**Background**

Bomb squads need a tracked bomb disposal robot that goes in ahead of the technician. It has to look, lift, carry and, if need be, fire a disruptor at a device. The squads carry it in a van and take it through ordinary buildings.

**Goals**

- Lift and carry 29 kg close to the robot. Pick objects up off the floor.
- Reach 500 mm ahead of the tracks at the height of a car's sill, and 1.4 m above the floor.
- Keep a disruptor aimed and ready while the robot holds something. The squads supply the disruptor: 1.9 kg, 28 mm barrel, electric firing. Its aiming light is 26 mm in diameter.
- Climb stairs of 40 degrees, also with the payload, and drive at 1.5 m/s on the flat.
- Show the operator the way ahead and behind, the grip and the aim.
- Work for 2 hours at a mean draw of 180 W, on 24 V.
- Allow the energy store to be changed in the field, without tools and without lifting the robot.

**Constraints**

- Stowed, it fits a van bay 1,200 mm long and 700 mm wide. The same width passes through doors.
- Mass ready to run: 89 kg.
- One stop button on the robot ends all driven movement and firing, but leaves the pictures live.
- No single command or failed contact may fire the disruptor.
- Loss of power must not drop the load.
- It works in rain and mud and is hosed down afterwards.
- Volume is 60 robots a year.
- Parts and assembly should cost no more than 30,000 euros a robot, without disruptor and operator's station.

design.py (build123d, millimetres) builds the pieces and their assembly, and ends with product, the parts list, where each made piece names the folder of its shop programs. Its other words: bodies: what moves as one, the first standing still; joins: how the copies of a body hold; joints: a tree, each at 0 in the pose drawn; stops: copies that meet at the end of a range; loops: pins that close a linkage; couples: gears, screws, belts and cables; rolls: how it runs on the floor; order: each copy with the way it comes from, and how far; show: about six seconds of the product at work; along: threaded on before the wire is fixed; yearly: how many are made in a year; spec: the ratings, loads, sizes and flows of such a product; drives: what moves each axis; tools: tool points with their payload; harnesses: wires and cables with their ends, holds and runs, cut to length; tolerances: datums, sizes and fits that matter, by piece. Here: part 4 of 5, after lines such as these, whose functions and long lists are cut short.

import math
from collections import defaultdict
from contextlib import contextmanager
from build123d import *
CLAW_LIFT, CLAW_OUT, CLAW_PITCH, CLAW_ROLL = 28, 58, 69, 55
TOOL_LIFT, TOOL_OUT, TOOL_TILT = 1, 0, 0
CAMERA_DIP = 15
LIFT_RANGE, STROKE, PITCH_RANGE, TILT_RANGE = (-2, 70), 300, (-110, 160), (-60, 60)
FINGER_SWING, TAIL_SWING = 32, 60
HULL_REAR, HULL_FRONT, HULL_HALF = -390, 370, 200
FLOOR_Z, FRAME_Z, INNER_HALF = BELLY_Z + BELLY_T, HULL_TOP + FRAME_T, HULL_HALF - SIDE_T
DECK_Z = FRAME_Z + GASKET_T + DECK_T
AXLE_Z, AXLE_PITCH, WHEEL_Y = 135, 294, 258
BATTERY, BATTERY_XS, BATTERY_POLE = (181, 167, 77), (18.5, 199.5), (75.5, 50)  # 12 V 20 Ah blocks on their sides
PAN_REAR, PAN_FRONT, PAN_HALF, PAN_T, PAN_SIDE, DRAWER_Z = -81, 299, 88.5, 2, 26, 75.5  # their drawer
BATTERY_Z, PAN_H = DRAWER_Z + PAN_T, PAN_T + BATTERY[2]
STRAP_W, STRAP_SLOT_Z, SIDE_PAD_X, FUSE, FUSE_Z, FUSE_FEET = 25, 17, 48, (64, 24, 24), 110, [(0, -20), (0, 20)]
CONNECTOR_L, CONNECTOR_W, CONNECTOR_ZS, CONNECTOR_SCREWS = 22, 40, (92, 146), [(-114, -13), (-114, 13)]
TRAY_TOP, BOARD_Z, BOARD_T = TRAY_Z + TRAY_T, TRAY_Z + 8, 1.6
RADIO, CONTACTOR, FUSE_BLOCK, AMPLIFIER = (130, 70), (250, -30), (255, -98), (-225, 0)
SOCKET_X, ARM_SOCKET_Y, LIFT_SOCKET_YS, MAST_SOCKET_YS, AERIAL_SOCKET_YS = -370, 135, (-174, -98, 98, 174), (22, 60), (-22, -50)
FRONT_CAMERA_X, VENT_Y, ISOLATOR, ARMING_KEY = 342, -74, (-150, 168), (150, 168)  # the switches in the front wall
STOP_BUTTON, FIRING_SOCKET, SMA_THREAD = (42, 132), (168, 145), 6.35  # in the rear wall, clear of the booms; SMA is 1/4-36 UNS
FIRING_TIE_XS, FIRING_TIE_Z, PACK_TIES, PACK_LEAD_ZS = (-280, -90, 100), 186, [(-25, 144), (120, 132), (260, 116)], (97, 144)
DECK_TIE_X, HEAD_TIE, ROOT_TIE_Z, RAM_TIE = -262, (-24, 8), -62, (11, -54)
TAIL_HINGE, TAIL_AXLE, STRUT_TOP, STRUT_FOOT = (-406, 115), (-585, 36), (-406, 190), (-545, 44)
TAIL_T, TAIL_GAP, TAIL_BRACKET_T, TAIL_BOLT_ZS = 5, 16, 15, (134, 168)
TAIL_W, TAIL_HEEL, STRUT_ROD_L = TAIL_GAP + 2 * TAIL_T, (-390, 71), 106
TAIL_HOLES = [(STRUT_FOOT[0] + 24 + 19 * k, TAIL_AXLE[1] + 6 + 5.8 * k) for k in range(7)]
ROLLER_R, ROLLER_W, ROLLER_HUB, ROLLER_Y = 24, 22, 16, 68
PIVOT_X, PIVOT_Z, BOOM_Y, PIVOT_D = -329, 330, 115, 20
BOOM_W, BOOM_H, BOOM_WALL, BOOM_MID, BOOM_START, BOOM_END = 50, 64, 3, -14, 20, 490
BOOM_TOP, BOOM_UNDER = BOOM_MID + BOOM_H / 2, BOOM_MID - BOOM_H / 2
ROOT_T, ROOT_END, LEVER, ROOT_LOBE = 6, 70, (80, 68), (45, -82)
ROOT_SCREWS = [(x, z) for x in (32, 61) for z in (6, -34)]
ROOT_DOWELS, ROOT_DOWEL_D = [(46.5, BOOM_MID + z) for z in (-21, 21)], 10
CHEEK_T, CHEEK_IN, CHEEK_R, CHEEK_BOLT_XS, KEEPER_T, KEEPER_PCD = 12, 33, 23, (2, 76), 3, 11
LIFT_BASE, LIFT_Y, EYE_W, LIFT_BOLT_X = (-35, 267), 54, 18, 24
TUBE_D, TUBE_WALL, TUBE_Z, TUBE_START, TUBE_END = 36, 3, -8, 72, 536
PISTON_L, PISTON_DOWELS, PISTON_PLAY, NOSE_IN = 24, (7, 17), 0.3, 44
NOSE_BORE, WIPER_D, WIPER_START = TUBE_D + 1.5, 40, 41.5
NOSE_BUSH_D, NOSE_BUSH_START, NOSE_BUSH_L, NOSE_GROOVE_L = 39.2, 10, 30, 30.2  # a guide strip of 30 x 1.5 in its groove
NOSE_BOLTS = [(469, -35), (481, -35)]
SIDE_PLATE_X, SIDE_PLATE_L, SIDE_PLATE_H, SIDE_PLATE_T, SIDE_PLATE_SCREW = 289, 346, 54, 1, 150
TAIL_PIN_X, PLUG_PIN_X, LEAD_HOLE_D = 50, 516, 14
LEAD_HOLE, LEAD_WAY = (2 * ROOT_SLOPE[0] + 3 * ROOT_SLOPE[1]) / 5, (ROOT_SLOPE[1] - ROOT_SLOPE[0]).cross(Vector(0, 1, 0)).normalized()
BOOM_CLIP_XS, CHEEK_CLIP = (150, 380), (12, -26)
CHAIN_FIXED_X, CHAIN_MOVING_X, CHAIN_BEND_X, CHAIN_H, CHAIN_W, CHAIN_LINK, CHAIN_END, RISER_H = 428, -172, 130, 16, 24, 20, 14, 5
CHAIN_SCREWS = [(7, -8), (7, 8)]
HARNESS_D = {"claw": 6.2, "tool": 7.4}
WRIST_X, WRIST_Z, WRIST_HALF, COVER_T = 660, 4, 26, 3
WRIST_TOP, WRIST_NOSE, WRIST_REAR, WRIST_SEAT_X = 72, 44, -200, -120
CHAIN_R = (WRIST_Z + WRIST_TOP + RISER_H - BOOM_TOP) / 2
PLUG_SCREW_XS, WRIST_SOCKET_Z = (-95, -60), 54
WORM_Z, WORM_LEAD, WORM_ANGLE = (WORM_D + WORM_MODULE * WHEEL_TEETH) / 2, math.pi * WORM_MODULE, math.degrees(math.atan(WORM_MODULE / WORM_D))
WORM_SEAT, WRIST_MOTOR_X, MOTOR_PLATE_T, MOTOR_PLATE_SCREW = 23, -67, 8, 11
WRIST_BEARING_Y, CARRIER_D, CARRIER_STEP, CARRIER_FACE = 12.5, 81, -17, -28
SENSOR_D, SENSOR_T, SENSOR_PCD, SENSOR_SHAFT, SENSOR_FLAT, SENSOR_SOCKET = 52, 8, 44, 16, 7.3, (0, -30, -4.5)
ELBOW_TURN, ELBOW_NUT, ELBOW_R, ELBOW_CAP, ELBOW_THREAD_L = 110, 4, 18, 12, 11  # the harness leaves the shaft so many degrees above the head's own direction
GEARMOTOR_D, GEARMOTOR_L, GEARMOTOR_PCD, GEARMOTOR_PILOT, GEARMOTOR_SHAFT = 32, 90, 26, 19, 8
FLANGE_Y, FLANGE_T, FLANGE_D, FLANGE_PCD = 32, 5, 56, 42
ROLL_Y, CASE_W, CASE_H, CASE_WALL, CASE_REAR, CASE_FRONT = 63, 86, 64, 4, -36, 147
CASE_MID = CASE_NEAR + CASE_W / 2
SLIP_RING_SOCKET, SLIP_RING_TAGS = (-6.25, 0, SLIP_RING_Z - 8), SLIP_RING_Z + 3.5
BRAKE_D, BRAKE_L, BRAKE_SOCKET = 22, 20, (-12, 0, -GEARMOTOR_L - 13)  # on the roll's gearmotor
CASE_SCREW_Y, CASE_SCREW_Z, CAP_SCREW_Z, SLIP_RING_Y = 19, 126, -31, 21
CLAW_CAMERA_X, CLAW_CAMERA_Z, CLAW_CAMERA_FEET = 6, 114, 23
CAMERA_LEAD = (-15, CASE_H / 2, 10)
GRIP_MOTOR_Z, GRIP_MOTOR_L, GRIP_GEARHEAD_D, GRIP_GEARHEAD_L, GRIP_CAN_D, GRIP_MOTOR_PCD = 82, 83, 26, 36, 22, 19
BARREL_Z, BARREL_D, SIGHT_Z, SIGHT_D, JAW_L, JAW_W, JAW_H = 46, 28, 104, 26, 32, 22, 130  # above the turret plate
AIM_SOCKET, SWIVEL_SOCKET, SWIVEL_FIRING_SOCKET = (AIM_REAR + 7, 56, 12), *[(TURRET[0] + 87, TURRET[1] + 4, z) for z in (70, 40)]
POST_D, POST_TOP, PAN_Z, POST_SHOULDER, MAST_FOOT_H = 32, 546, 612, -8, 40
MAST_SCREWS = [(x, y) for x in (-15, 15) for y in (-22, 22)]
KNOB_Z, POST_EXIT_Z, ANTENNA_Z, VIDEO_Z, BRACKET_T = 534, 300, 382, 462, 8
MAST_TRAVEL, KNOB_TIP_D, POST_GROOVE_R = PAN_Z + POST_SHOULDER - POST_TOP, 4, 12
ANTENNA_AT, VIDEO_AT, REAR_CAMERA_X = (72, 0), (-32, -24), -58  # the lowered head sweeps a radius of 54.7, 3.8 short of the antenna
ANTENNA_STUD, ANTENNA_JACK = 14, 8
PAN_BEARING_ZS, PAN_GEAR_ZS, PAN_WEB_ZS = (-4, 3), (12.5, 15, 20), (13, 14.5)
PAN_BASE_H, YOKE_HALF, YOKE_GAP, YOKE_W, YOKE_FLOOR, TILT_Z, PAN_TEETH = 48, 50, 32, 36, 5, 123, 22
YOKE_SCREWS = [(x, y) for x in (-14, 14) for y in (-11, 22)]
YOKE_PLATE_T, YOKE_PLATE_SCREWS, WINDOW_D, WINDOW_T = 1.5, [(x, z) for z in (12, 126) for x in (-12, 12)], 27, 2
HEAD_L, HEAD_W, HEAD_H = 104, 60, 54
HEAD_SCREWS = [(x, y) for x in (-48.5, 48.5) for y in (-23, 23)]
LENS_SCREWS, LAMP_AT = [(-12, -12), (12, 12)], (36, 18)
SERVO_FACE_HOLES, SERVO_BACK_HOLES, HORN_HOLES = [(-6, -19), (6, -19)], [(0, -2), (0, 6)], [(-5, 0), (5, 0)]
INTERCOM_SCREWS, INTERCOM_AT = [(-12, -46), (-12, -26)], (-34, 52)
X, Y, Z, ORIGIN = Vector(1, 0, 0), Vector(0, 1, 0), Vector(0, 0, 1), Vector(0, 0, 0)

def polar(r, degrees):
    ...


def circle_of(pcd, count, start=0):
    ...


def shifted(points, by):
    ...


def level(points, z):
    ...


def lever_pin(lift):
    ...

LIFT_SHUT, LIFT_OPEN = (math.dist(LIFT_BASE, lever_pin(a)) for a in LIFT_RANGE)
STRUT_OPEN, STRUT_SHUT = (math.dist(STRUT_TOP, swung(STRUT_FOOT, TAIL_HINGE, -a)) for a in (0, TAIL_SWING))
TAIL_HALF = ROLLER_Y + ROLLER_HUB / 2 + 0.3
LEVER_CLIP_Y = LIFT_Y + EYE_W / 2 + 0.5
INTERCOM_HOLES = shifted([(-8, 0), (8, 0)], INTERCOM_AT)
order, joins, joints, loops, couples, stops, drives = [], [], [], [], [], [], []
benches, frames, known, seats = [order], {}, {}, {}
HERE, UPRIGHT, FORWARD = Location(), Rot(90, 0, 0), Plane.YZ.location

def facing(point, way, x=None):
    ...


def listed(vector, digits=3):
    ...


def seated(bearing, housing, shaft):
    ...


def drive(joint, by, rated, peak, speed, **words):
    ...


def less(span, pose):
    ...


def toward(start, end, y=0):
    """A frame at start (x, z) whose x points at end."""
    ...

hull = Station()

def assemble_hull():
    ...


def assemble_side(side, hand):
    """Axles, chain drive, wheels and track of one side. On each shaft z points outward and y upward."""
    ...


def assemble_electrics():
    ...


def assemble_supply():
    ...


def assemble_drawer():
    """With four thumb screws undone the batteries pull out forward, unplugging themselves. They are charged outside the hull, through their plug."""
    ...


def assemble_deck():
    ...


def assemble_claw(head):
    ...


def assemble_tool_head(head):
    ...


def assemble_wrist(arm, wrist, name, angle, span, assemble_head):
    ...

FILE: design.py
def assemble_arm(arm, hand, lift, out, *wrist_words):
    root = hull.sub(Pos(PIVOT_X, hand * BOOM_Y, PIVOT_Z))
    boom = frames[f"{arm} boom"] = root.sub(Rot(0, -lift, 0), root.joint(f"{arm} lift", "hinge", -Y, less(LIFT_RANGE, lift)))
    slide = boom.sub(Pos(out, 0, 0), boom.joint(f"{arm} extension", "slide", X, less((0, STROKE), out), at=(BOOM_END, 0, TUBE_Z)))
    wrist = frames[f"{arm} wrist"] = slide.sub(Pos(WRIST_X, 0, WRIST_Z))
    in_line, plate_y = Pos(0, 0, TUBE_Z) * FORWARD, BOOM_W / 2 + ROOT_T

    with root.aside(f"{arm} boom", Z, 130):
        ram = boom.unit("Extension actuator", "Extension rod", slide.body, in_line, shift=Pos(0, 0, out))
        slide.put("Inner tube", Pos(0, 0, TUBE_Z), X, 470)
        plug = slide.put("Tube plug", in_line, X)
        joins.append([slide.put("Grooved pin 6x35", facing((PLUG_PIN_X, -17.5, TUBE_Z), Y), Y, 45), plug, "press"])
        front = boom.sub(Pos(BOOM_END, 0, 0) * FORWARD)
        with boom.aside(f"{arm} nose", -X, 510):
            nose = front.put("Boom nose")
            joins.append([front.put("Nose bush", Pos(0, TUBE_Z, NOSE_BUSH_START), Z, 40), nose, "snap"])
            joins.append([front.put("Wiper", Pos(0, TUBE_Z, WIPER_START), Z, 40), nose, "press"])
        piston = slide.put("Boom piston", Pos(TUBE_START, 0, 0) * FORWARD, -X, 130)
        dowels = slide.put_all("Grooved pin 6x18", [Pos(TUBE_START + x, 0, TUBE_Z - TUBE_D / 2 + TUBE_WALL - 18) for x in PISTON_DOWELS], -Z, 25)
        joins.extend([dowel, piston, "press"] for dowel in dowels)
        tube = boom.put("Boom tube", HERE, -X, 470)
        boom.screws("Cap screw M4x60", [(x, BOOM_W / 2, z) for x, z in NOSE_BOLTS], Y)
        boom.screws("Lock nut M4", [(x, -BOOM_W / 2, z) for x, z in NOSE_BOLTS], -Y)
        for way in (-Y, Y):
            joins.append([boom.put("Boom side plate", facing(Vector(SIDE_PLATE_X, 0, BOOM_MID) + way * BOOM_W / 2, way, X), way, 15), tube, "glue"])
            boom.screws("Button screw M3x5", [Vector(SIDE_PLATE_X + SIDE_PLATE_SCREW, 0, BOOM_MID) + way * (BOOM_W / 2 + SIDE_PLATE_T)], way)
        block = boom.put("Root block", HERE, -X)
        joins.append([boom.put("Dowel 6x40", facing((TAIL_PIN_X, -20, TUBE_Z), Y), Y, 50), block, "press"])
        joins.append([boom.put("Split grommet", facing(LEAD_HOLE, -LEAD_WAY), -LEAD_WAY, 12), block, "press"])
        plates = [boom.put("Root plate", Pos(0, plate_y, 0) * UPRIGHT, Y)]
        boom.screws("Button screw M6x20", [(x, plate_y, z) for x, z in ROOT_SCREWS], Y)
        pin = boom.put("Lever pin", facing((LEVER[0], 0, LEVER[1]), Y), -Y, 110)
        plates.append(boom.put("Root plate", Pos(0, -BOOM_W / 2, 0) * UPRIGHT, -Y))
        boom.screws("Button screw M6x20", [(x, -plate_y, z) for x, z in ROOT_SCREWS], -Y)
        dowels = boom.put_all("Dowel 10x60", [facing((x, -30, z), Y) for x, z in ROOT_DOWELS], Y, 70)
        joins.extend([dowel, host, "press"] for dowel in dowels for host in (block, tube, *plates))
        bar = boom.put("Grooved pin 8x60", facing((ROOT_LOBE[0], -30, ROOT_LOBE[1]), Y), Y, 70)
        joins.extend([bar, plate, "press"] for plate in plates)
        boom.tie_mount(f"{arm} root tie", plates[hand < 0], (ROOT_LOBE[0], hand * BOOM_W / 2, ROOT_TIE_Z), -hand * Y)
        boom.tie_mount(f"{arm} ram tie", plates[hand > 0], (RAM_TIE[0], -hand * BOOM_W / 2, RAM_TIE[1]), hand * Y)
        for way in (-Y, Y):
            joins.append([boom.put("Pivot bush", facing(ORIGIN, way), way, 30), block, "press"])
        known[f"{arm} clips"] = boom.put_all("Cable clip" if arm == "claw" else "Wide cable clip", [facing((x, 0, BOOM_UNDER), -Z, X) for x in BOOM_CLIP_XS], -Z, 15)
        boom.screws("Button screw M3x5", [(x, 0, BOOM_UNDER - 2) for x in BOOM_CLIP_XS], -Z)
    root.put("Pivot shaft", UPRIGHT, hand * Y, 100)
    for z in (-1, 1):
        end = root.sub(UPRIGHT)
        end.put("Keeper plate", Pos(0, 0, z * (CHEEK_IN + CHEEK_T + KEEPER_T / 2) - KEEPER_T / 2), z * Z, 10)
        end.screws("Button screw M4x10", level(circle_of(KEEPER_PCD, 3, 90), z * (CHEEK_IN + CHEEK_T + KEEPER_T)), z * Z)
    # Run out with 29 kg, bush and piston lie 131 apart and bear 2290 and 1940 N: greased, at 0.15 to 0.2, that is 635 to 850 N of friction
    drive(slide.body, ram, 1000, 1500, 12)
    stops.extend({"joint": slide.body, "at": end, "between": ram} for end in less((0, STROKE), out))
    known[f"{arm} ram"] = ram[0]

    eye = lever_pin(lift)
    length = math.dist(LIFT_BASE, eye)
    for which, way in (("outer", hand), ("inner", -hand)):
        y = hand * BOOM_Y + way * LIFT_Y
        foot = hull.sub(toward(LIFT_BASE, eye, y) * Rot(180, 0, 0))
        case = frames[f"{arm} {which}"] = foot.sub(body=foot.joint(f"{arm} {which} actuator", "hinge", Y, (-10, 10)))
        rod = case.joint(f"{arm} {which} rod", "slide", X, less((LIFT_SHUT, LIFT_OPEN), length))
        unit = case.unit("Lift actuator", "Lift rod", rod, HERE, -way * Y, 26, Pos(length, 0, 0), turn={"at": case.point(length, 0, 0), "axis": [0, -1, 0], "angle": 12})
        hull.clevis_pin(10, 36, (LIFT_BASE[0], y, LIFT_BASE[1]), -way * Y, X, [(50, 0, -5), 220 * hand * Y])
        joins.append([boom.put("E-clip 9", facing((LEVER[0], way * (LEVER_CLIP_Y + 0.1), LEVER[1]), way * Y, -Z), Z, 20), pin, "snap"])
        loops.append({"between": [rod, boom.body], "at": case.point(length, 0, 0), "axis": [0, 1, 0]})
        known[f"{arm} {which}"] = unit[0]
    cheek = root.sub(facing((CHEEK_CLIP[0], hand * (CHEEK_IN + CHEEK_T), CHEEK_CLIP[1]), hand * Y, Vector(hand, 0, hand)))
    frames[f"{arm} cheek clip"], known[f"{arm} cheek clip"] = cheek, cheek.put("Cable clip", HERE, Z, 20)
    cheek.screws("Button screw M3x8", [2 * Z], Z)
    drive(boom.body, unit, 500, 600, 5)  # two actuators of 3500 N on a lever of 72 to 105, of which one is named

    with wrist.aside(f"{arm} wrist", X, 80):
        assemble_wrist(arm, wrist, *wrist_words)
    wrist.screws("Button screw M6x30", [(x, -WRIST_HALF, TUBE_Z - WRIST_Z) for x in PLUG_SCREW_XS], -Y)
    wrist.put("Chain riser", Pos(CHAIN_MOVING_X, 0, WRIST_TOP), Z, 20)
    runs = boom.unit(f"{arm.capitalize()} energy chain lower", f"{arm.capitalize()} energy chain upper", slide.body, HERE, Z, 20)
    for which, run, end, screw in (("fixed", runs[0], boom.sub(Pos(CHAIN_FIXED_X, 0, BOOM_TOP)), "Button screw M3x20"),
                                   ("moving", runs[1], wrist.sub(Pos(CHAIN_MOVING_X, 0, WRIST_TOP + RISER_H)), "Cap screw M3x25")):
        end.screws(screw, level(CHAIN_SCREWS, CHAIN_H), Z)
        known[f"{arm} {which}"], frames[f"{arm} {which}"] = run, end


def close_claw():
    case = frames["claw"]
    case.put("Claw cap", Pos(CASE_MID, 0, CASE_REAR), -Z, 20)
    for way in (Y, -Y):
        case.screws("Button screw M4x10", [way * CASE_H / 2 + Vector(CASE_MID, 0, CAP_SCREW_Z)], way)


def assemble_mast():
    mast = frames["mast"] = hull.sub(Pos(PIVOT_X, 0, 0))
    mast.put("Mast foot", Pos(0, 0, DECK_Z), Z, 300)
    mast.screws("Cap screw M5x50", level(MAST_SCREWS, DECK_Z + MAST_FOOT_H), Z)
    with mast.aside("post", Z, 300):
        mast.put("Lower post")
        for piece, z in (("Antenna bracket", ANTENNA_Z), ("Video bracket", VIDEO_Z)):
            mast.put(piece, Pos(0, 0, z), Z, 170)
            mast.screws("Set screw M4x8", [(0, POST_D / 2 + 8, z + BRACKET_T / 2)], Y)
        mast.put("Control antenna", Pos(*ANTENNA_AT, ANTENNA_Z + BRACKET_T), Z, 30)
        mast.put("Video antenna", Pos(*VIDEO_AT, VIDEO_Z + BRACKET_T), Z, 30)
        mast.put("Rear camera", Pos(REAR_CAMERA_X, 0, ANTENNA_Z + BRACKET_T), -X)
        mast.screws("Button screw M4x16", [(REAR_CAMERA_X, y, ANTENNA_Z) for y in (-9, 9)], -Z)
        mast.put("Post collar", Pos(0, 0, KNOB_Z), Z)
        mast.screws("Cap screw M6x16", [(-POST_D / 2 - 16, 0, KNOB_Z - 24)], -X)
    mast.screws("Set screw M6x8", [(-POST_D / 2 - 8, 0, DECK_Z + z) for z in (10, 30)], -X)

    height = mast.joint("mast height", "slide", Z, (-MAST_TRAVEL, 0), at=KNOB_Z * Z, holds_by=["Star knob-1", "Upper post-1"])
    stops.extend({"joint": height, "at": end, "between": ["Upper post-1", other]} for end, other in ((-MAST_TRAVEL, "Lower post-1"), (0, "Star knob-1")))
    top = frames["post"] = mast.sub(Pos(0, 0, PAN_Z), height)
    pan = frames["pan"] = top.sub(body=top.joint("camera pan", "hinge", Z, (-180, 180)))
    head = frames["camera"] = pan.sub(Pos(0, 0, TILT_Z) * Rot(0, CAMERA_DIP, 0), pan.joint("camera tilt", "hinge", Y, less(TILT_RANGE, CAMERA_DIP), at=TILT_Z * Z))
    pinion = pan.sub(Pos(0, -PAN_TEETH, PAN_GEAR_ZS[1]) * Rot(0, 0, 180 / PAN_TEETH), pan.joint("pan servo", "hinge", Z, at=(0, -PAN_TEETH, 25)))
    with top.aside("camera head", Z):
        post = top.put("Upper post")
        with top.aside("pan base", Z, 30):
            base = pan.put("Pan base")
            top.put("Washer M12", Pos(0, 0, 10), -Z, 20)
            for z in PAN_BEARING_ZS[::-1]:
                seated(pan.bearing("6804", top.body, z, -Z, 20), base, post)
        gear = top.put("Pan gear", HERE, Z, 45)
        joins.append([gear, post, "press"])
        with pan.aside("yoke", Z, 45):
            yoke = pan.put("Camera yoke")
            joins.append([pan.put("Grommet", Pos(0, 0, PAN_BASE_H + YOKE_FLOOR), Z, 10), yoke, "press"])
            servo = [pan.copy("Servo", facing((0, -PAN_TEETH, 25), -Z, -X)), pinion.copy("Servo horn", facing(10 * Z, -Z, X))]
            pan.step(servo, -Z, 20)
            pan.screws("Button screw M3x10", level(shifted(SERVO_BACK_HOLES, (0, -PAN_TEETH)), PAN_BASE_H + YOKE_FLOOR), Z)
            couples.append({"follows": pinion.body, "drive": pan.body, "ratio": 1, "between": [pinion.put("Pan pinion", HERE, -Z, 10), gear]})
            pinion.screws("Button screw M3x8", level(HORN_HOLES, 0), -Z)
        pan.screws("Button screw M3x10", level(YOKE_SCREWS, PAN_BASE_H + YOKE_FLOOR), Z)
        drive(pan.body, servo, 0.4, 1, 40)
        with pan.aside("camera", Z):
            housing = head.put("Camera housing")
            bearing = head.sub(facing(ORIGIN, Y)).bearing("686", pan.body, HEAD_W / 2 - 5, Z, 10)
            servo = head.unit("Servo", "Servo horn", pan.body, facing((0, -27, 0), -Y, -Z), shift=Rot(0, 0, 90 + CAMERA_DIP), path=[8 * Y, 45 * Z])
            head.screws("Button screw M3x8", [(y, -HEAD_W / 2, x) for x, y in SERVO_FACE_HOLES], -Y)
            head.put("Mast camera", Pos(45, 0, 0) * FORWARD, path=[-11 * X, 50 * Z])
            head.screws("Button screw M3x12", [(HEAD_L / 2, y, z) for y, z in LENS_SCREWS], X)
            joins.append([head.put("Camera window", facing(HEAD_L / 2 * X, -X), X, 10), housing, "glue"])
            joins.append([head.put("Shaft seal 16", facing(-HEAD_W / 2 * Y, Y), -Y, 10), housing, "press"])
            joins.append([head.put("Grommet", facing((0, HEAD_TIE[1], -HEAD_H / 2), -Z), -Z, 10), housing, "press"])
            head.tie_mount("camera tie", housing, (*HEAD_TIE, 3 - HEAD_H / 2), travel=60)
            joins.append([head.put("Reflector", facing(-HEAD_L / 2 * X, -X, Y), -X, 10), housing, "glue"])
            head.put("Lamp", facing((LAMP_AT[0], -HEAD_W / 2, LAMP_AT[1]), -Y, X), -Y, 10)
        seated(bearing, housing, trunnion := pan.put("Dowel 6x24", facing((0, HEAD_W / 2 - 5, TILT_Z), Y), Y, 30))
        joins.append([trunnion, yoke, "press"])
        pan.screws("Cap screw M3x16", [(x, 6 - YOKE_HALF, TILT_Z) for x, _ in HORN_HOLES], -Y)
        for way in (-Y, Y):
            cover = pan.sub(facing(way * YOKE_HALF, way, Z.cross(way)))
            cover.put("Yoke plate", HERE, Z, 10)
            cover.screws("Button screw M3x8", level(YOKE_PLATE_SCREWS, YOKE_PLATE_T), Z)
        drive(head.body, servo[::-1], 0.4, 1, 40)
    mast.screws("Star knob", [(-POST_GROOVE_R, 0, KNOB_Z)], -X)

    cheek = hull.sub(Pos(PIVOT_X, BOOM_Y + CHEEK_IN + CHEEK_T + 3, PIVOT_Z) * UPRIGHT)
    with cheek.aside("intercom", -X):
        cheek.put("Intercom bracket")
        cheek.put("Intercom", Pos(*INTERCOM_AT) * Rot(180, 0, 0), -Z, 10)
        cheek.screws("Button screw M4x10", level(INTERCOM_HOLES, 3), Z)
    cheek.screws("Button screw M4x10", level(INTERCOM_SCREWS, 0), -Z)


def close_camera():
    frames["camera"].put("Camera lid", Pos(0, 0, HEAD_H / 2), Z, 15)
    frames["camera"].screws("Button screw M3x8", level(HEAD_SCREWS, HEAD_H / 2 + 2), Z)


def assemble_tail():
    at = lambda p, y=0: Vector(p[0], y, p[1])
    tail = hull.sub(body=hull.joint("tail", "hinge", Y, (0, TAIL_SWING), at=at(TAIL_HINGE)))
    with hull.aside("tail", -X):
        tail.put("Tail axle", facing(at(TAIL_AXLE), Y))
        tail.put("Tail spacer", facing(at(TAIL_AXLE, -TAIL_GAP / 2), Y), Y, 100)
        for side, hand in (("right", -1), ("left", 1)):
            end = tail.sub(facing(at(TAIL_AXLE), hand * Y))
            tail.put("Tail plate", Pos(0, hand * (TAIL_GAP + TAIL_T) / 2 + TAIL_T / 2, 0) * UPRIGHT, hand * Y, 80)
            end.put("Tail sleeve", HERE, Z, 80)
            end.sub(body=end.joint(f"{side} roller", "hinge", Z, at=ROLLER_Y * Z)).put("Tail roller", Pos(0, 0, ROLLER_Y), Z, 30)
            end.put("Roller washer", Pos(0, 0, TAIL_HALF), Z, 10)
            end.screws("Button screw M6x12", [(0, 0, TAIL_HALF + 3)], Z)
        tail.put("Tail spacer", facing(at(TAIL_HOLES[-1], -TAIL_GAP / 2), Y), -Z, 40)
        tail.screws("Button screw M8x40", [at(TAIL_HOLES[-1], -TAIL_W / 2)], -Y)
        tail.screws("Lock nut M8", [at(TAIL_HOLES[-1], TAIL_W / 2)], Y)
    hull.clevis_pin(8, TAIL_W, at(TAIL_HINGE), -Y, -X)
    foot = tail.sub(toward(STRUT_FOOT, STRUT_TOP))
    strut = foot.sub(body=foot.joint("strut", "hinge", Y, (-25, 5)))
    rod = strut.joint("strut rod", "slide", X, (STRUT_SHUT - STRUT_OPEN, 0))
    unit = strut.unit("Gas strut", "Gas strut rod", rod, HERE, Z, 50, Pos(STRUT_OPEN, 0, 0))
    hull.clevis_pin(8, TAIL_W, at(STRUT_TOP), -Y, -X)
    tail.clevis_pin(8, TAIL_W, at(STRUT_FOOT), -Y, Z)
    loops.append({"between": [rod, hull.body], "at": listed(at(STRUT_TOP)), "axis": [0, 1, 0]})
    stops.extend({"joint": "tail", "at": end, "between": unit} for end in (0, TAIL_SWING))


assemble_hull()
assemble_electrics()
road_wheels = [assemble_side("right", -1), assemble_side("left", 1)]
assemble_supply()
assemble_deck()
assemble_arm("claw", -1, CLAW_LIFT, CLAW_OUT, "wrist pitch", CLAW_PITCH, PITCH_RANGE, assemble_claw)
# With the barrel forward and the boom a little raised the whole tilt is free. Swung back over its boom the barrel goes 12 degrees up,
# to which the controller keeps it by the potentiometers of tilt and swivel
assemble_arm("tool", 1, TOOL_LIFT, TOOL_OUT, "tool tilt", TOOL_TILT, TILT_RANGE, assemble_tool_head)
assemble_mast()
assemble_tail()
hull.put_all("Arm plug", [Pos(SOCKET_X, y, FRAME_Z) for y in (-ARM_SOCKET_Y, ARM_SOCKET_Y)], Z, 15)
close_claw()
close_camera()
assemble_drawer()


# ======== Wiring

# The nets on the boards' connectors, from pin 1
LINK_PINS = ["+24V", "+24V", "+12V", "BUS_A", "VIDEO", "GND", "GND", "GND", "BUS_B", "ID"]
ARM_PINS = ["EXT_M1", "EXT_M2", "WRIST_M1", "WRIST_M2", "ROLL_M1", "ROLL_M2", "GRIP_M1", "GRIP_M2", "+12V", "VIDEO", "GND",
            "+5V", "EXT_POS", "GND", "+5V", "WRIST_POS", "GND", "+5V", "ROLL_A", "ROLL_B", "GND", "GND", "V_HOLD", "HOLD"]
LIFT_PINS = ["OUTER_M1", "OUTER_M2", "INNER_M1", "INNER_M2", "GND", "+5V", "OUTER_POS", "+5V", "INNER_POS", "GND"]
DRIVE_PINS = ["V_BRAKE", "BRAKE_RIGHT", "V_BRAKE", "BRAKE_LEFT", "GND", "SPEED_RIGHT", "SPEED_LEFT"]
RADIO_PINS = ["V_RADIO", "GND", "RADIO_TX", "RADIO_RX", "VIDEO", "SPEAKER1", "SPEAKER2", "MIC"]
MAST_PINS = ["+12V_MAST", "GND", "BUS_A", "BUS_B", "VIDEO_MAST", "GND", "LAMP"]
REAR_PINS = ["+12V_REAR", "GND", "VIDEO_REAR", "SPEAKER1", "SPEAKER2", "MIC", "GND", "GND"]
FRONT_PINS = ["+12V_FRONT", "GND", "VIDEO_FRONT"]
STOP_PINS, COIL_PINS = ["+24V", "STOP"], ["STOP", "COIL"]
FIRING_PINS, KEY_PINS, LINE_PINS = ["V_FIRE", "GND", "BUS_A", "BUS_B", "FIRE_COIL"], ["V_FIRE", "V_KEY"], ["LINE_A", "LINE_B"]


def link_pins(arm):
    """The control board's end of a link. An arm board knows its boom by the last pin."""
    name = arm.upper()
    return [f"V_{name}", f"V_{name}", f"+12V_{name}", "BUS_A", f"VIDEO_{name}", *LINK_PINS[5:9]] + ["GND"] * (arm == "claw")


# Rails
#   24 V live: two 12.8 V 20 Ah lithium blocks, a 100 A fuse at their plus pole, drawer connector and isolator, all on 16 mm2: 70 A with every drive at its rating.
#     The fuse block's 7.5 A (1.5 mm2) and F1 (5 A) feed control board, radio and stop circuit.
#   24 V tracks: behind the contactor, 52 A to the drive amplifier (2 x 60 A, limiting at 80) and its motors and encoders.
#   24 V booms, brakes and firing: behind the contactor, the fuse block's 20 A (4 mm2) and relay K1 (20 A); both feeds return on 6 mm2, which bears their 27.5 A.
#     F3 (15 A) to the claw's arm board, 13 A with all six motors at their rating and the roll's brake lifted;
#     F2 (15 A) to the tool's, 3 A as it carries no payload; F4 (2 A) to the track brakes' MOSFETs; F5 (0.5 A) to the firing board.
#   12 V 3 A (control board): five cameras, two servos, lamp. Each of its five branches has a resettable fuse; the radio doesn't hang on it.
#     +12V_MAST feeds the servos only, through a transistor that the voltage behind K1 holds on. The mast's camera and lamp hang on +12V_REAR.
#   5 V 1 A (each board): logic, encoders, potentiometers.
# The stop button lies in series with the coils of contactor and K1: it cuts tracks, booms, servos and firing and drops the brakes; radio and cameras stay live.
# Either contact alone cuts booms, brakes, servos and firing. The controller reads the button and the voltage behind each contact, and does not start if one has welded.
# With the button out, 22 ohms charge the arm boards' 1320 uF at 1.1 A; K1 has its own output, and closes last, on 2 V.
# Each arm board has six 6 A bridges: two lift actuators (lift cables), extension, wrist, roll or swivel, and grip or zoom (boom harness);
# and a MOSFET with a resettable fuse for the roll's brake (HOLD).
# A shot takes the arming key, the firing board's own controller (ARM relay) and the control board's (FIRE relay). Until all three act the
# firing line is shorted. It is a screened, twisted pair with push-pull plugs that nothing else on the robot fits.

# Free lengths of each harness's runs, in turn
CUT_LENGTHS = {
    "Battery plus lead": [101, 150, 150, 130],
    "Fuse lead": [77],
    "Battery link": [165],
    "Battery minus lead": [180],
    "Return lead": [46],
    "Isolator lead": [290],
    "Live tap": [20],
    "Switched tap": [20],
    "Board feed": [150],
    "Drive supply": [140, 93, 240, 225, 85, 215, 175, 170],
    "Right motor leads": [95],
    "Left motor leads": [95],
    "Firing link": [160],
    "Arming key leads": [110],
    "Firing tails": [155, 191, 191, 115],
    "Rear loom": [115, 85, 105, 125, 95, 215, 165, 75, 140, 140, 140, 160, 180],
    "Front camera lead": [105, 205],
    "Contactor lead": [105],
    "Radio lead": [85],
    "Aerial leads": [185, 200, 322, 345],
    "Control antenna lead": [200],
    "Video antenna lead": [215],
    "Claw lift tails": [80, 270, 115, 38],
    "Claw outer lift cable": [245, 82],
    "Claw inner lift cable": [280, 110],
    "Claw boom tails": [85, 280, 55],
    "Claw link": [120],
    "Claw wrist tails": [35],
    "Claw extension lead": [110, 23],
    "Claw boom": [310, 110, 231, 190, 711, 115, 225, 180, 290, 110, 85, 44, 110],
    "Tool lift tails": [80, 280, 115, 38],
    "Tool outer lift cable": [245, 82],
    "Tool inner lift cable": [280, 110],
    "Tool boom tails": [80, 280, 55],
    "Tool link": [180],
    "Tool wrist tails": [35],
    "Tool extension lead": [110, 23],
    "Tool boom": [255, 112, 231, 190, 769, 115, 225, 180, 265, 105, 165, 120, 355],
    "Grip leads": [52],
    "Aiming camera lead": [95],
    "Firing lead": [70],
    "Mast": [425, 21, 120, 46, 90, 130],
    "Rear camera and intercom": [170, 210],
}
harnesses = []
LAST_INSIDE, LAST_OUTSIDE = known["front tie"], "Arm plug-2"


def harness(name, after, ends, runs, wires=(), cables=(), **holds):
    """A run lists ends and holds, with the points that the fitter leads it through; a dict at its end gives its cover."""
    lengths, laid = iter(CUT_LENGTHS.get(name, ())), []
    for run in runs:
        words = run.pop() if isinstance(run[-1], dict) else {}
        laid.append({"via": [item for stop in run[:-1] for item in ([stop, next(lengths, 0)] if isinstance(stop, str) else [list(stop)])] + run[-1:], **words})
    harnesses.append({"name": name, "after": after, "ends": ends, "holds": holds, "runs": laid, "wires": list(wires), "cables": list(cables)})


def header(ref, board="Control board-1", **words):
    return {"board": board, "ref": ref, **words}


def terminal(on, by, at, out, frame=hull, **words):
    return {"on": on, "by": by, "at": frame.point(*at), "out": frame.way(out), **{word: frame.way(v) if isinstance(v, Vector) else v for word, v in words.items()}}


def socket_tails(piece, ys, k):
    return terminal(f"{piece}-{k + 1}", "lead", (SOCKET_X, ys[k], FRAME_Z - 18), -Z)


def socket_plug(piece, ys, k, by, **words):
    return terminal(f"{piece}-{k + 1}", by, (SOCKET_X, ys[k], FRAME_Z + 10), Z, keyed="by a coloured ring", **words)


def tie(name, bundle):
    return {"tie": known[name], "at": frames[name].point(0, 0, 4.7 + bundle / 2), "along": frames[name].way(X)}


def gripped(by, frame, at, along=X):
    return {"by": by, "at": frame.point(*at), "along": frame.way(along)}


MOTOR_AMPS = {"OUTER": 3.1, "INNER": 3.1, "EXT": 1.5, "WRIST": 2.2, "ROLL": 1.5, "GRIP": 1.5}  # at the rated load


def wire_for(net, power, signal):
    """Size, colour and current by what the net carries."""
    if net.endswith(("M1", "M2")):
        return [f"{power} {'brown' if net.endswith('1') else 'blue'} flex", MOTOR_AMPS[net[:-3]]]
    colour = "black" if net == "GND" else "red" if net[0] == "+" or net[:2] == "V_" else "green" if net.endswith("B") else "white"
    return [f"{signal} {colour} flex", 0.3 if colour in ("red", "black") and net != "+5V" else 0.05]


def strands(start, nets, pins, end, end_pins=None, power="AWG24", signal="AWG26"):
    """Wires from those pins of one end to another, whose pins count from 1 unless they are given."""
    return [[nets[pin - 1], f"{start}.{pin}", f"{end}.{far}", *wire_for(nets[pin - 1], power, signal)]
            for pin, far in zip(pins, end_pins or range(1, 30))]


def video(start, net, pins, end, end_pins):
    """A camera's line; the pins are those of core and screen."""
    cores = [[name, str(near), str(far), colour, 0.01] for name, near, far, colour in zip((net, "GND"), pins, end_pins, ("white", "black"))]
    return {"kind": "75 ohm flexible micro coax", "d": 1.4, "from": start, "to": end, "cores": cores}


def firing_line(start, end):
    """Its screen ends on the plugs' shells, and is grounded at the firing board."""
    cores = [[net, str(pin), str(pin), colour, 0.01] for pin, (net, colour) in enumerate(zip(LINE_PINS, ("brown", "white")), 1)]
    return {"kind": "2x0.14 screened twisted pair robot cable", "d": 3.2, "from": start, "to": end, "cores": cores}


def every(nets):
    return nets, range(1, len(nets) + 1)


def wire_supply():
    plus, minus = ["16 mm2 red silicone", 70], ["16 mm2 black silicone", 70]
    pole = lambda k, x, out: terminal(f"Battery-{k + 1}", "ring M5", (BATTERY_XS[k] + x * BATTERY_POLE[0], BATTERY[1] / 2 + 2, BATTERY_Z + BATTERY_POLE[1]), out, row=Y)
    plug = lambda k, hand: terminal("Battery plug-1", "ferrule", (PAN_REAR - CONNECTOR_L / 2, hand * CONNECTOR_W / 2, PACK_LEAD_ZS[k]), hand * Y)
    fuse = lambda hand: terminal("Main fuse-1", "ferrule", (PAN_FRONT + 14, hand * FUSE[0] / 2, FUSE_Z), hand * Y)
    block = lambda x, hand, **words: terminal("Fuse block-1", "ferrule", (FUSE_BLOCK[0] + x, FUSE_BLOCK[1] + 15 * hand, TRAY_TOP + 16), hand * Y, **words)
    tap = lambda x: terminal("Contactor-1", "ferrule", (CONTACTOR[0] + x, CONTACTOR[1] - 23, TRAY_TOP + 16), -Y)
    socket = lambda z: terminal("Battery socket-1", "ferrule", (PAN_REAR - 2 * CONNECTOR_L - 0.5, -12, z), -X)
    switch = lambda x: terminal("Isolator-1", "ferrule", (HULL_FRONT - x, ISOLATOR[0] + 10, ISOLATOR[1]), Y)
    contact = lambda x, y: terminal("Contactor-1", "ferrule", (CONTACTOR[0] + 20 * x, CONTACTOR[1] + y, TRAY_TOP + 16), x * X)
    amplifier = lambda y: terminal("Drive amplifier-1", "ferrule", (AMPLIFIER[0] + 45, y, 84), X)
    harness("Battery plus lead", known["pack tie 2"], {"fuse": fuse(-1), "plug": plug(1, -1)},
            [["fuse", (312, -70, 110), (294, -92, 112), "tie2", "tie1", "tie0", (-70, -93, 144), (-90, -76, 144), "plug"]],
            [["VBAT", "fuse.1", "plug.1", *plus]], **{f"tie{k}": tie(f"pack tie {k}", 7.6) for k in range(len(PACK_TIES))})
    for name, start, end, way, wire in (
            ("Fuse lead", pole(1, 1, X.rotate(Axis.Y, 30)), fuse(1), [(300, 88, 114), (313, 68, 110)], ["V_PACK", *plus]),
            ("Battery link", pole(0, 1, X.rotate(Axis.Y, 40)), pole(1, -1, X.rotate(Axis.Y, -40)), [(130, 93, 105), (165, 94, 106), (180, 94, 127), (160, 92, 146)], ["V_MID", *plus]),
            ("Battery minus lead", pole(0, -1, X), plug(0, 1), [(-30, 91, 124), (-22, 93, 108), (-40, 94, 90), (-72, 94, 93), (-91, 76, 97)], ["GND", *minus])):
        harness(name, known["pack tie 2"], {"a": start, "b": end}, [["a", *way, "b"]], [[wire[0], "a.1", "b.1", *wire[1:]]])
    live, switched = ["1.5 mm2 red silicone", 3], ["4 mm2 red silicone", 17]
    for name, start, end, way, wire in (
            ("Return lead", socket(84), amplifier(-12), [], ["GND", *minus]),
            ("Isolator lead", switch(35), contact(1, 0), [(310, -38, 174), (333, -80, 169)], ["VBAT", *plus]),
            ("Live tap", tap(11), block(6, 1), [], ["VBAT", plus[0], live[1]]),
            ("Switched tap", tap(-1), block(-6, 1), [], ["V_TRACKS", plus[0], switched[1]])):
        harness(name, LAST_INSIDE, {"a": start, "b": end}, [["a", *way, "b"]], [[wire[0], "a.1", "b.1", *wire[1:]]])
    harness("Board feed", LAST_INSIDE, {"fuses": block(0, -1, row=-X, pitch=12), "board": header("J1")},
            [["fuses", (250, -136, 178), (228, -138, 180), (217, -115, 180), (217, -70, 178), "board"]],
            [["V_LIVE", "fuses.1", "board.1", *live], ["V_SWITCHED", "fuses.2", "board.2", *switched]])
    harness("Drive supply", LAST_INSIDE,
            {"socket": socket(138), "isolator": switch(23),
             "board": header("J11"), "contactor": contact(-1, 16), "plus": amplifier(16), "minus": amplifier(3)},
            [["socket", (-150, -12, 148), (-146, -11, 171), (-110, -6, 175), "rear", "feed", (130, 12, 167), "nose", (305, 12, 169), (342, -40, 168), "isolator"], ["board", (78, -6, 178), "feed"],
             ["contactor", (190, -8, 173), (110, 2, 167), "feed"], ["rear", (-105, 12, 174), (-138, 16, 155), (-146, 16, 105), "plus"],
             ["rear", (-105, 6, 170), (-136, 5, 152), (-146, 3, 100), "minus"]],
            [["VBAT", "socket.1", "isolator.1", *plus], ["GND", "board.1", "minus.1", "6 mm2 black silicone", 20], ["V_TRACKS", "contactor.1", "plus.1", plus[0], 52]],
            feed=tie("feed tie", 15), rear=tie("power tie", 15), nose=tie("nose tie", 7.6))
    for k, (side, hand) in enumerate((("Right", -1), ("Left", 1)), 1):
        harness(f"{side} motor leads", LAST_INSIDE,
                {"motor": terminal(f"Track motor-{k}", "lead", (-300, 52 * hand, AXLE_Z), -hand * Y, row=X),
                 "amplifier": terminal("Drive amplifier-1", "ferrule", (-270, 14 * hand, 82), -X, row=Y, pitch=8)},
                [["motor", (-305, 20 * hand, 112), "amplifier"]],
                [[f"{side.upper()}_M{pin}", f"motor.{pin}", f"amplifier.{pin}", f"6 mm2 {colour} silicone", 26] for pin, colour in ((1, "brown"), (2, "blue"))])


def wire_firing():
    board = "Firing board-1"
    harness("Firing link", LAST_INSIDE, {"control": header("J10"), "firing": header("J1", board)},
            [["control", (200, -70, 193), (212, 20, 193), "firing", {"cover": "twisted"}]], strands("control", *every(FIRING_PINS), "firing"))
    harness("Arming key leads", LAST_INSIDE, {"board": header("J2", board), "key": terminal("Arming switch-1", "lead", (HULL_FRONT - 22, *ARMING_KEY), -X, row=Y)},
            [["board", (288, 115, 189), (320, 148, 174), "key", {"cover": "twisted"}]], strands("board", *every(KEY_PINS), "key"))
    line = firing_line("board", "socket")
    line["cores"].append(["GND", "3", "shell", "black", 0.01])
    # Along the hull's side, away from the motors' leads and the aerials'
    harness("Firing tails", LAST_INSIDE, {"board": header("J3", board), "socket": terminal("Firing socket-1", "lead", (HULL_REAR + 18, *FIRING_SOCKET), X)},
            [["board", (200, 130, 197), (160, 170, 188), "tie2", "tie1", "tie0", (-325, 185, 184), (-345, 174, 160), "socket"]], cables=[line],
            **{f"tie{k}": tie(f"firing tie {k}", 3.2) for k in range(len(FIRING_TIE_XS))})

def wire_hull():
    encoder = lambda side: ["+5V", f"{side}_A", f"{side}_B", "GND"]
    brake = lambda k, hand: terminal(f"Track motor-{k}", "lead", (-336, 58 * hand, AXLE_Z), -hand * Y, row=X)
    harness("Rear loom", LAST_INSIDE,
            {**{f"j{k}": header(f"J{k}") for k in (6, 7, 8, 9)}, "right": brake(1, -1), "left": brake(2, 1),
             "speeds": terminal("Drive amplifier-1", "JST PH 3", (-188, -17, 94), Z, row=X), "encoders": terminal("Drive amplifier-1", "JST PH 8", (-200, 14, 94), Z, row=Y),
             "stop": terminal("Stop button-1", "lead", (HULL_REAR + 28, STOP_BUTTON[0] - 10, STOP_BUTTON[1]), -Y, row=X),
             "mast": socket_tails("Mast socket", MAST_SOCKET_YS, 0), "rear": socket_tails("Mast socket", MAST_SOCKET_YS, 1)},
            [["j7", (95, -24, 196), (55, -20, 183), "loom"], ["j8", (58, -38, 190), "loom"], ["j9", (56, -55, 192), (48, -26, 178), "loom"],
             ["j6", (58, -88, 190), (52, -34, 175), "loom"], ["loom", "signal", (-130, -24, 162), (-215, -4, 110), "amplifier", {"cover": "ties"}],
             ["signal", (-130, -28, 164), (-172, -24, 135), "speeds"], ["encoders", (-215, 10, 114), "amplifier"],
             ["amplifier", (-325, -8, 125), "right"], ["amplifier", (-325, 8, 125), "left"], ["amplifier", (-325, 0, 116), (-356, 10, 129), "stop"],
             ["amplifier", (-320, 2, 135), (-360, 18, 158), "mast"], ["amplifier", (-320, 4, 142), (-358, 45, 162), "rear"]],
            strands("j7", DRIVE_PINS, (1, 2), "right") + strands("j7", DRIVE_PINS, (3, 4), "left") + strands("j7", DRIVE_PINS, (5, 6, 7), "speeds")
            + strands("j8", MAST_PINS, (1, 2, 3, 4, 7), "mast", (1, 2, 3, 4, 7)) + strands("j9", REAR_PINS, (1, 2, 4, 5, 6, 7), "rear", (1, 2, 4, 5, 6, 7))
            + strands("j9", REAR_PINS, (1,), "mast", (8,))
            + strands("j6", *every(STOP_PINS), "stop", signal="AWG22")
            + [wire for side, pins in (("right", range(1, 5)), ("left", range(5, 9))) for wire in strands("encoders", encoder("RIGHT") + encoder("LEFT"), pins, side, range(3, 7))],
            [video("j8", "VIDEO_MAST", (5, 6), "mast", (5, 6)), video("j9", "VIDEO_REAR", (3, 8), "rear", (3, 8))],
            loom=tie("loom tie", 6.5), signal=tie("signal tie", 6.5), amplifier=tie("amplifier tie", 7))
    harness("Front camera lead", LAST_INSIDE, {"board": header("J5"), "camera": terminal("Front camera-1", "lead", (FRONT_CAMERA_X, 0, FRAME_Z - 18), -Z)},
            [["board", (160, -120, 190), (205, -112, 180), "front", (285, -90, 180), (318, -48, 184), (338, -14, 175), "camera"]],
            strands("board", FRONT_PINS, (1, 2), "camera"), [video("board", "VIDEO_FRONT", (3, 2), "camera", (3, 2))], front=tie("front tie", 3))
    harness("Contactor lead", LAST_INSIDE, {"board": header("J12"), "coil": terminal("Contactor-1", "lead", (236, -53, TRAY_TOP + 27), -Y)},
            [["board", (200, -104, 194), (232, -78, 191), "coil"]], strands("board", *every(COIL_PINS), "coil", signal="AWG24"))
    harness("Radio lead", LAST_INSIDE, {"board": header("J4"), "radio": terminal("Radio-1", "JST PH 8", (RADIO[0] + 25, RADIO[1] - 30, TRAY_TOP + 15), -Y, row=-X)},
            [["board", (152, -10, 192), "radio"]], strands("board", *every(RADIO_PINS), "radio"))
    coax = lambda start, end: {"kind": "RG316 coax", "d": 2.5, "from": start, "to": end}
    harness("Aerial leads", LAST_INSIDE,
            {**{f"radio{k}": terminal("Radio-1", "SMA", (RADIO[0] - 35 + 17 * k, RADIO[1] - 30, TRAY_TOP + 16), -Y, keyed="one is reverse polarity") for k in (0, 1)},
             **{f"socket{k}": terminal(f"Aerial socket-{k + 1}", "SMA", (SOCKET_X, y, FRAME_Z - 20), -Z, keyed="one is reverse polarity") for k, y in enumerate(AERIAL_SOCKET_YS)}},
            [[f"radio{k}", (75, 10, 182), (20, 20, 170), "tie"] for k in (0, 1)]
            + [["tie", (-130, 26, 176), (-220, 0, 170), (-340, 0.8 * y, 152), f"socket{k}"] for k, y in enumerate(AERIAL_SOCKET_YS)],
            cables=[coax(f"radio{k}", f"socket{k}") for k in (0, 1)], tie=tie("aerial tie", 5))
    for k, (piece, at, z, way) in enumerate((("Control antenna", ANTENNA_AT, ANTENNA_Z, [(-268, -16, 318), (-330, -28, 286), (-365, -24, 258)]),
                                             ("Video antenna", VIDEO_AT, VIDEO_Z, [(-360, -32, 400), (-368, -40, 320)]))):
        harness(f"{piece} lead", LAST_OUTSIDE, {"antenna": terminal(f"{piece}-1", "SMA", (*at, z + BRACKET_T - ANTENNA_STUD - ANTENNA_JACK), -Z, frames["mast"]),
                                                "socket": socket_plug("Aerial socket", AERIAL_SOCKET_YS, k, "SMA")},
                [["antenna", *way, "socket"]], cables=[coax("antenna", "socket")])


EXTENSION_PINS, WRIST_PINS, SENSOR_PINS, ROLL_PINS, SWIVEL_PINS = (1, 2, 12, 13, 14), (3, 4), (15, 16, 17), (5, 6, 18, 19, 20, 22, 23, 24), (5, 6, 18, 19, 22)
GRIP_PINS, CAMERA_PINS, VIDEO_PINS, ACTUATOR_PINS = (7, 8), (9, 11), (10, 21), {"outer": (1, 2, 6, 7, 5), "inner": (3, 4, 8, 9, 10)}
LINK_PLUG = {"keyed": "by a label", "amps": 8.5}  # Micro-Fit with its contacts for AWG18
WRIST_LOOPS = {"claw": [(-110, -12, 95), (-75, -50, 85), (-95, -75, 40), (-70, -62, 3)], "tool": [(-110, -12, 95), (-55, -45, 95), (-22, -58, 55)]}


def wire_lift(arm, hand, board):
    sockets = {"outer": 0, "inner": 1} if hand < 0 else {"outer": 3, "inner": 2}
    side = lambda *points: [(x, hand * y, z) for x, y, z in points]
    harness(f"{arm.capitalize()} lift tails", LAST_INSIDE, {"board": header("J3", board), **{which: socket_tails("Lift socket", LIFT_SOCKET_YS, k) for which, k in sockets.items()}},
            [["board", "tie"], ["tie", *side((-250, 70, 186), (-345, 42, 174)), "wall", {"cover": "ties"}], ["wall", *side((-378, 150, 166)), "outer"], ["wall", "inner"]],
            [wire for which, pins in ACTUATOR_PINS.items() for wire in strands("board", LIFT_PINS, pins, which, power="AWG22")],
            tie=tie(f"{arm} lift tie", 5), wall=tie(f"{arm} lift wall tie", 5))
    clip = frames[f"{arm} cheek clip"]
    for which, hold, way, words in (("outer", gripped(known[f"{arm} cheek clip"], clip, (0, 14, 5)), side((-150, 190, 375), (-200, 196, 345), (-262, 176, 335)), {}),
                                    ("inner", tie(f"{arm} deck tie", 5), side((-145, 42, 372), (-168, 34, 335), (-185, 55, 285), (-210, 90, 238)), {"exit": X})):
        cores = [[LIFT_PINS[pin - 1], str(k), str(k), colour, MOTOR_AMPS[which.upper()] if k < 3 else 0.01]
                 for k, (pin, colour) in enumerate(zip(ACTUATOR_PINS[which], ("brown", "white", "blue", "black", "grey")), 1)]
        harness(f"{arm.capitalize()} {which} lift cable", LAST_OUTSIDE,
                {"actuator": terminal(known[f"{arm} {which}"], "lead", (116, 0, 38), X, frames[f"{arm} {which}"]),
                 "plug": socket_plug("Lift socket", LIFT_SOCKET_YS, sockets[which], "M12 5", **words)},
                [["actuator", *way, "hold", "plug"]], cables=[{"kind": "5x0.34 robot cable", "d": 5, "from": "actuator", "to": "plug", "cores": cores}], hold=hold)


def wire_arm(arm, hand):
    k, name = int(hand > 0), arm.capitalize()
    board, boom, wrist, head, elbow = f"Arm board-{k + 1}", *(frames[f"{arm} {link}"] for link in ("boom", "wrist", "head", "elbow"))
    wire_lift(arm, hand, board)
    plain = [pin for pin in every(ARM_PINS)[1] if pin not in VIDEO_PINS]
    harness(f"{name} boom tails", LAST_INSIDE, {"board": header("J2", board), "socket": socket_tails("Arm socket", (-ARM_SOCKET_Y, ARM_SOCKET_Y), k)},
            [["board", "tie"], ["tie", (-250, 88 * hand, 184), (-345, 70 * hand, 178), (-372, 78 * hand, 158), "wall", {"cover": "ties"}], ["wall", "socket"]],
            strands("board", ARM_PINS, plain, "socket", plain), [video("board", "VIDEO", VIDEO_PINS, "socket", VIDEO_PINS)],
            tie=tie(f"{arm} tie", 6.5), wall=tie(f"{arm} wall tie", 6.5))
    nets = [near if near == far else f"{near}>{far}" for near, far in zip(link_pins(arm), LINK_PINS)]
    power = {pin: [f"AWG18 {colour} flex", (6.5, 1.5)[k]] for pin, colour in ((1, "red"), (2, "red"), (6, "black"), (7, "black"))}
    harness(f"{name} link", LAST_INSIDE, {"control": header(f"J{3 - k}", **LINK_PLUG), "arm": header("J1", board, **LINK_PLUG)},
            [["control", (85, (-66, 20)[k], 198), "arm"]],
            [[net, f"control.{pin}", f"arm.{pin}", *power.get(pin, wire_for(net, "", "AWG24"))] for pin, net in enumerate(nets, 1) if pin not in (5, 8)],
            [video("control", nets[4], (5, 8), "arm", (5, 8))])
    harness(f"{name} wrist tails", f"Worm cap-{k + 1}",
            {"socket": terminal(known[f"{arm} wrist socket"], "lead", (WRIST_REAR + 10, 0, WRIST_SOCKET_Z), X, wrist, row=Y, pitch=1.6),
             "motor": terminal(known[f"{arm} wrist motor"], "JST PA 2", (WRIST_MOTOR_X - GEARMOTOR_L, 0, WORM_Z), -X, wrist, row=Y, fitted_in_place=True)},
            [["socket", "motor"]], strands("socket", ARM_PINS[2:], (1, 2), "motor"))
    along = lambda frame, *points: [frame.point(*p) for p in points]
    inline = lambda out, other: {"by": "M8 5", "body": boom.body, "at": boom.point(RAM_TIE[0] + 52, -17 * hand, RAM_TIE[1]), "out": boom.way(out), "mates": other}
    harness(f"{name} extension lead", known[f"{arm} ram tie"],
            {"ram": terminal(known[f"{arm} ram"], "lead", (TAIL_PIN_X - 9, 0, TUBE_Z), -X, boom, row=Y, pitch=1), "plug": inline(-X, f"{name} boom.ram") | {"fitted_in_place": True}},
            [["ram", *along(boom, LEAD_HOLE + 32 * LEAD_WAY, LEAD_HOLE, (-13, -5 * hand, -46), (-8, -15 * hand, -55)), "tie", "plug", {"cover": "sleeve"}]],
            strands("ram", *every([ARM_PINS[pin - 1] for pin in EXTENSION_PINS]), "plug", signal="AWG28"), tie=tie(f"{arm} ram tie", 3.4))

    # From the plug in a loop under the pivot, along the boom and through the energy chain. A free loop beside the wrist takes the pitch as bending:
    # from the elbow gland on, the harness turns with the hollow shaft and is not twisted
    braid = lambda *run, **words: [*run, {"cover": "braid", **words}]
    ends = {"plug": terminal(f"Arm socket-{k + 1}", "M23 26", (SOCKET_X - 28, hand * ARM_SOCKET_Y, FRAME_Z + 23), -X, drawn=f"Arm plug-{k + 1}", fitted_in_place=True),
            "ram": inline(X, f"{name} extension lead.plug"),
            "wrist": terminal(known[f"{arm} wrist socket"], "M8 3", (WRIST_REAR - 9, 0, WRIST_SOCKET_Z), -X, wrist, exit=-Y, fitted_in_place=True),
            "sensor": terminal(known[f"{arm} sensor"], "M5 3", (SENSOR_SOCKET[1], CARRIER_FACE + SENSOR_SOCKET[2], 0), -X, wrist)}
    runs = [braid("plug", *[(x, hand * y, z) for x, y, z in ((-428, 135, 242), (-430, 128, 285), (-392, 120, 298), (-335, 125, 268))], "root", "clip1", "clip2",
                  *along(boom, (430, -24, -52), (458, -38, -10), (460, -20, 27)), "fixed"),
            braid("fixed", *along(boom, *[(CHAIN_BEND_X, 0, BOOM_TOP + CHAIN_H / 2 + z) for z in (0, 2 * CHAIN_R)]), "moving", chain=True),
            ["root", *along(boom, (95, 14 * hand, -64), (116, 0, -62), (108, -15 * hand, -57)), "ram", {"cover": "sleeve"}],
            braid("moving", *along(wrist, (-135, -10, 88), (-126, -38, 66), (-160, -48, 44), (-208, -50, 46)), "wrist"),
            braid("moving", *along(wrist, (-125, -12, 86), (-100, -34, 62), (-82, -34, 12)), "sensor"),
            braid("moving", *along(wrist, *WRIST_LOOPS[arm]), "elbow", *along(elbow, (5.3, 0, 16.7), (0, 0, 0)), "shaft")]
    pins = {"ram": EXTENSION_PINS, "wrist": WRIST_PINS, "sensor": SENSOR_PINS}
    if arm == "claw":
        case = frames["claw"]
        ends |= {"roll": terminal(known["roll motor"], "JST PA 8", BRAKE_SOCKET, -X, frames["roll motor"], row=Y, fitted_in_place=True),
                 "grip": terminal("Slip ring-1", "JST PH 2", SLIP_RING_SOCKET, -X, case, row=Y, fitted_in_place=True),
                 "camera": terminal("Claw camera-1", "M5 4", (CLAW_CAMERA_X, CASE_H / 2 + 17, CLAW_CAMERA_Z - 30), -Z, case, fitted_in_place=True)}
        runs += [["shaft", *along(case, (-19, -5, -6), (-17, -13, -19), (-5, -19, -28), (10, -19, -27)), "roll"],
                 ["shaft", *along(case, (-19, 1, -7), (-20, 2, -17), (-16, 1, -25)), "grip"],
                 ["shaft", *along(case, (-18, 6, 2), (-15, 18, 8), CAMERA_LEAD, (-10, 47, 22)), "camera", {"cover": "sleeve"}]]
        pins |= {"roll": ROLL_PINS, "grip": GRIP_PINS, "camera": CAMERA_PINS}
        cables = [video("plug", "VIDEO", VIDEO_PINS, "camera", (3, 4))]
    else:
        ends |= {"swivel": terminal("Swivel actuator-1", "M12 12", SWIVEL_SOCKET, X, head, fitted_in_place=True),
                 "firing": terminal("Firing socket-1", "push-pull 2", (HULL_REAR - 4, *FIRING_SOCKET), -X),
                 "shot": terminal("Swivel actuator-1", "push-pull 2", SWIVEL_FIRING_SOCKET, X, head, fitted_in_place=True)}
        runs += [braid("shaft", *along(head, (6, 60, 2), (48, 74, 24), (44, 70, 64)), "swivel"), ["shaft", *along(head, (4, 62, -2), (28, 78, 10), (28, 72, 36)), "shot"],
                 ["firing", (-458, 166, 170), (-455, 150, 250), (-425, 134, 300), (-385, 130, 300), (-335, 131, 268), "root"]]
        pins["swivel"] = SWIVEL_PINS + CAMERA_PINS + GRIP_PINS
        cables = [video("plug", "VIDEO", VIDEO_PINS, "swivel", (10, 11)), firing_line("firing", "shot")]
    harness(f"{name} boom", LAST_OUTSIDE, ends, runs, [wire for end, its in pins.items() for wire in strands("plug", ARM_PINS, its, end, signal="AWG28")], cables,
            root=tie(f"{arm} root tie", HARNESS_D[arm] + 0.5),
            elbow=gripped(f"Elbow gland-{k + 1}", elbow, (ELBOW_R + ELBOW_CAP / 2, 0, ELBOW_NUT + ELBOW_R)), shaft=gripped(f"Shaft grommet-{k + 1}", head, (0, FLANGE_Y, 0), Y),
            **{f"clip{n}": gripped(clip, boom, (x, -14, BOOM_UNDER - 5)) for n, clip, x in zip((1, 2), known[f"{arm} clips"], BOOM_CLIP_XS)},
            **{end: gripped(known[f"{arm} {end}"], frames[f"{arm} {end}"], (CHAIN_END / 2, 0, CHAIN_H / 2), -X) for end in ("fixed", "moving")})


def wire_heads():
    spindle, turret, saddle, pan, camera = (frames[name] for name in ("spindle", "turret", "saddle", "pan", "camera"))
    harness("Grip leads", "Grip motor-1", {"ring": terminal("Slip ring rotor-1", "solder", (0, 0, SLIP_RING_TAGS), Z, spindle, row=X),
                                           "motor": terminal("Grip motor-1", "lead", (0, 0, GRIP_MOTOR_Z - GRIP_MOTOR_L), -Z, spindle, row=X)},
            [["ring", spindle.point(0, 7, -10.5), spindle.point(7, 0, -8), spindle.point(0, -7, -5), "motor"]], strands("ring", *every(["GRIP_M1", "GRIP_M2"]), "motor", power="AWG26"))
    harness("Aiming camera lead", LAST_OUTSIDE, {"flange": terminal("Swivel flange-1", "lead", (28, 0, -15), X, turret), "camera": terminal("Aiming camera-1", "M8 6", AIM_SOCKET, X, saddle)},
            [["flange", turret.point(48, 10, -10), turret.point(42, 22, 10), "camera", {"cover": "sleeve"}]],
            strands("flange", *every(["+12V", "GND", "GRIP_M1", "GRIP_M2"]), "camera", power="AWG26"), [video("flange", "VIDEO", (5, 6), "camera", (5, 6))])
    harness("Firing lead", LAST_OUTSIDE, {"flange": terminal("Swivel flange-1", "lead", (*polar(28, -60), -15), X, turret),
                                          "breech": terminal("Disruptor-1", "push-pull 2", (83, 0, BARREL_Z - 22), -Z, saddle, exit=-X)},
            [["flange", "breech"]], cables=[firing_line("flange", "breech")])
    # Up the hollow post, which takes the pan's twist
    harness("Mast", LAST_OUTSIDE,
            {"plug": socket_plug("Mast socket", MAST_SOCKET_YS, 0, "M12 8", fitted_in_place=True), "pan": terminal("Servo-1", "lead", (0, -12.5, 42), Y, pan, row=X),
             "tilt": terminal("Servo-2", "JST GH 4", (-24.5, -15, 0), -X, camera, row=Y, fitted_in_place=True),
             "camera": terminal("Mast camera-1", "JST GH 6", (21, 6, 8), -X, camera, row=Y, fitted_in_place=True),
             "lamp": terminal("Lamp-1", "solder", (LAMP_AT[0], 7 - HEAD_W / 2, LAMP_AT[1]), Y, camera, row=Z)},
            [["plug", (-368, 10, 285), (-346, 0, POST_EXIT_Z), (PIVOT_X, 0, 322), (PIVOT_X, 0, 500), pan.point(0, 0, 0), "fork", {"cover": "braid"}], ["fork", "pan"],
             ["fork", pan.point(0, 0, 56), pan.point(0, 16, 74), camera.point(0, 8, -27), camera.point(-6, 8, -15), "tie", {"cover": "sleeve"}],
             ["tie", camera.point(-40, -4, -10), "tilt"], ["tie", camera.point(-40, 8, -4), camera.point(-20, 8, 8), "camera"],
             ["tie", camera.point(-40, 12, 0), camera.point(-10, 0, 18), camera.point(22, -20, 16), "lamp"]],
            strands("plug", MAST_PINS, (1, 2, 3, 4), "pan", signal="AWG28") + strands("plug", MAST_PINS, (1, 2, 3, 4), "tilt", signal="AWG28")
            + strands("tilt", MAST_PINS, (2, 3, 4), "camera", (2, 3, 4), signal="AWG28")
            + strands("plug", [*MAST_PINS, REAR_PINS[0]], (8,), "camera", signal="AWG28")
            + strands("camera", REAR_PINS, (1,), "lamp", signal="AWG28") + strands("plug", MAST_PINS, (7,), "lamp", (2,), signal="AWG28"),
            [video("plug", "VIDEO_MAST", (5, 6), "camera", (5, 6))],
            fork={"at": pan.point(0, 0, 28), "along": pan.way(Z)}, tie=tie("camera tie", 3.5))
    harness("Rear camera and intercom", LAST_OUTSIDE,
            {"plug": socket_plug("Mast socket", MAST_SOCKET_YS, 1, "M12 8"), "camera": terminal("Rear camera-1", "lead", (REAR_CAMERA_X, 17, ANTENNA_Z + 12), Y, frames["mast"]),
             "intercom": terminal("Intercom-1", "lead", (PIVOT_X + INTERCOM_AT[0] - 8, 180, PIVOT_Z + INTERCOM_AT[1] - 13), -Z)},
            [["plug", (-385, 52, 330), (-388, 42, 385), "camera", {"cover": "sleeve"}],
             ["plug", (-385, 75, 305), (-400, 130, 330), (-378, 174, 340), "intercom", {"cover": "sleeve"}]],
            strands("plug", REAR_PINS, (1, 2), "camera") + strands("plug", REAR_PINS, (4, 5, 6, 7), "intercom"), [video("plug", "VIDEO_REAR", (3, 8), "camera", (3, 4))])


wire_supply()
wire_firing()
wire_hull()
wire_arm("claw", -1)
wire_arm("tool", 1)
wire_heads()


# ======== Bill of materials

BLACK_PAINT, BLACK_ANODISED = "#1d1e21 paint", "#25272b anodised"
WHEEL = "pneumatic wheel 9 x 3.50-4 on a four-bolt split steel rim"
TRACK_MOTOR = "brushed DC motor 24 V 500 W with right-angle gearbox 20:1, 160 rpm, 4 N m brake, encoder and suppression"
LIFT_ACTUATOR = "linear actuator 24 V 3500 N, 40:1, stroke 120, 7.4 mm/s, self-locking, with limit switches, potentiometer and suppression"
EXTENSION_ACTUATOR = "inline linear actuator 24 V 1000 N, stroke 300, 12 mm/s, self-locking, with limit switches, potentiometer and suppression"
GEARMOTOR = "32 mm geared DC motor 24 V 60 W, high-torque planetary 196:1, 35 rpm, 10 N m, with keyed shaft, encoder, spring-applied brake 0.1 N m and suppression"
WRIST_GEARMOTOR = "32 mm geared DC motor 24 V 60 W, high-torque planetary 196:1, 35 rpm, 10 N m, with keyed shaft and suppression"
GRIP_MOTOR = "coreless DC motor 22 x 47, 24 V 30 W, on a high-torque planetary gearhead 26 x 36, 186:1, 55 rpm, 4 N m, with a driving blade on its shaft and suppression"
SLIP_RING = "12.5 mm capsule slip ring, 2 ways, 24 V 2 A, with JST PH socket"
SWIVEL = "worm rotary actuator 24 V 15 W, 10 N m, self-locking, with flange bearing, potentiometer, suppression, a six-way feed-through and a screened two-way one"
SERVO = "bus servo 12 V, 1 N m, with absolute encoder"
THRUST_BEARING = "sealed angular contact ball bearing 7301 B, 12 x 37 x 12"
WORM_SET = "matched worm gear set 28:1, module 2.5, 50 centres: case-hardened and ground worm, throated wheel of aluminium bronze CuAl10Ni with hexagon bore"
POTENTIOMETER = "hollow-shaft potentiometer 10k, 340 degrees, IP67, with M5 socket"
NEEDLE_BEARING = "needle thrust bearing AXK 1024 with two AS washers, 10 x 24 x 4"
GAS_STRUT = "gas spring 8/19, 400 N, with eye and clevis"
IDLER = "idler sprocket 06B-1, 13 hardened teeth, on a sealed ball bearing 6000 and an M8 stud"
DRAWER_CONNECTOR = "blind-mate drawer connector, two touch-proof poles of 120 A"


def made(folder, material, finish, tapping=None):
    return {"folder": folder, "material": material, "finish": finish, **({"threads": tapping} if tapping else {})}


def bought(name, finish, grams, tapping=None, **words):
    return {"bought": name, "finish": finish, "grams": grams, **({"threads": tapping} if tapping else {}), **words}
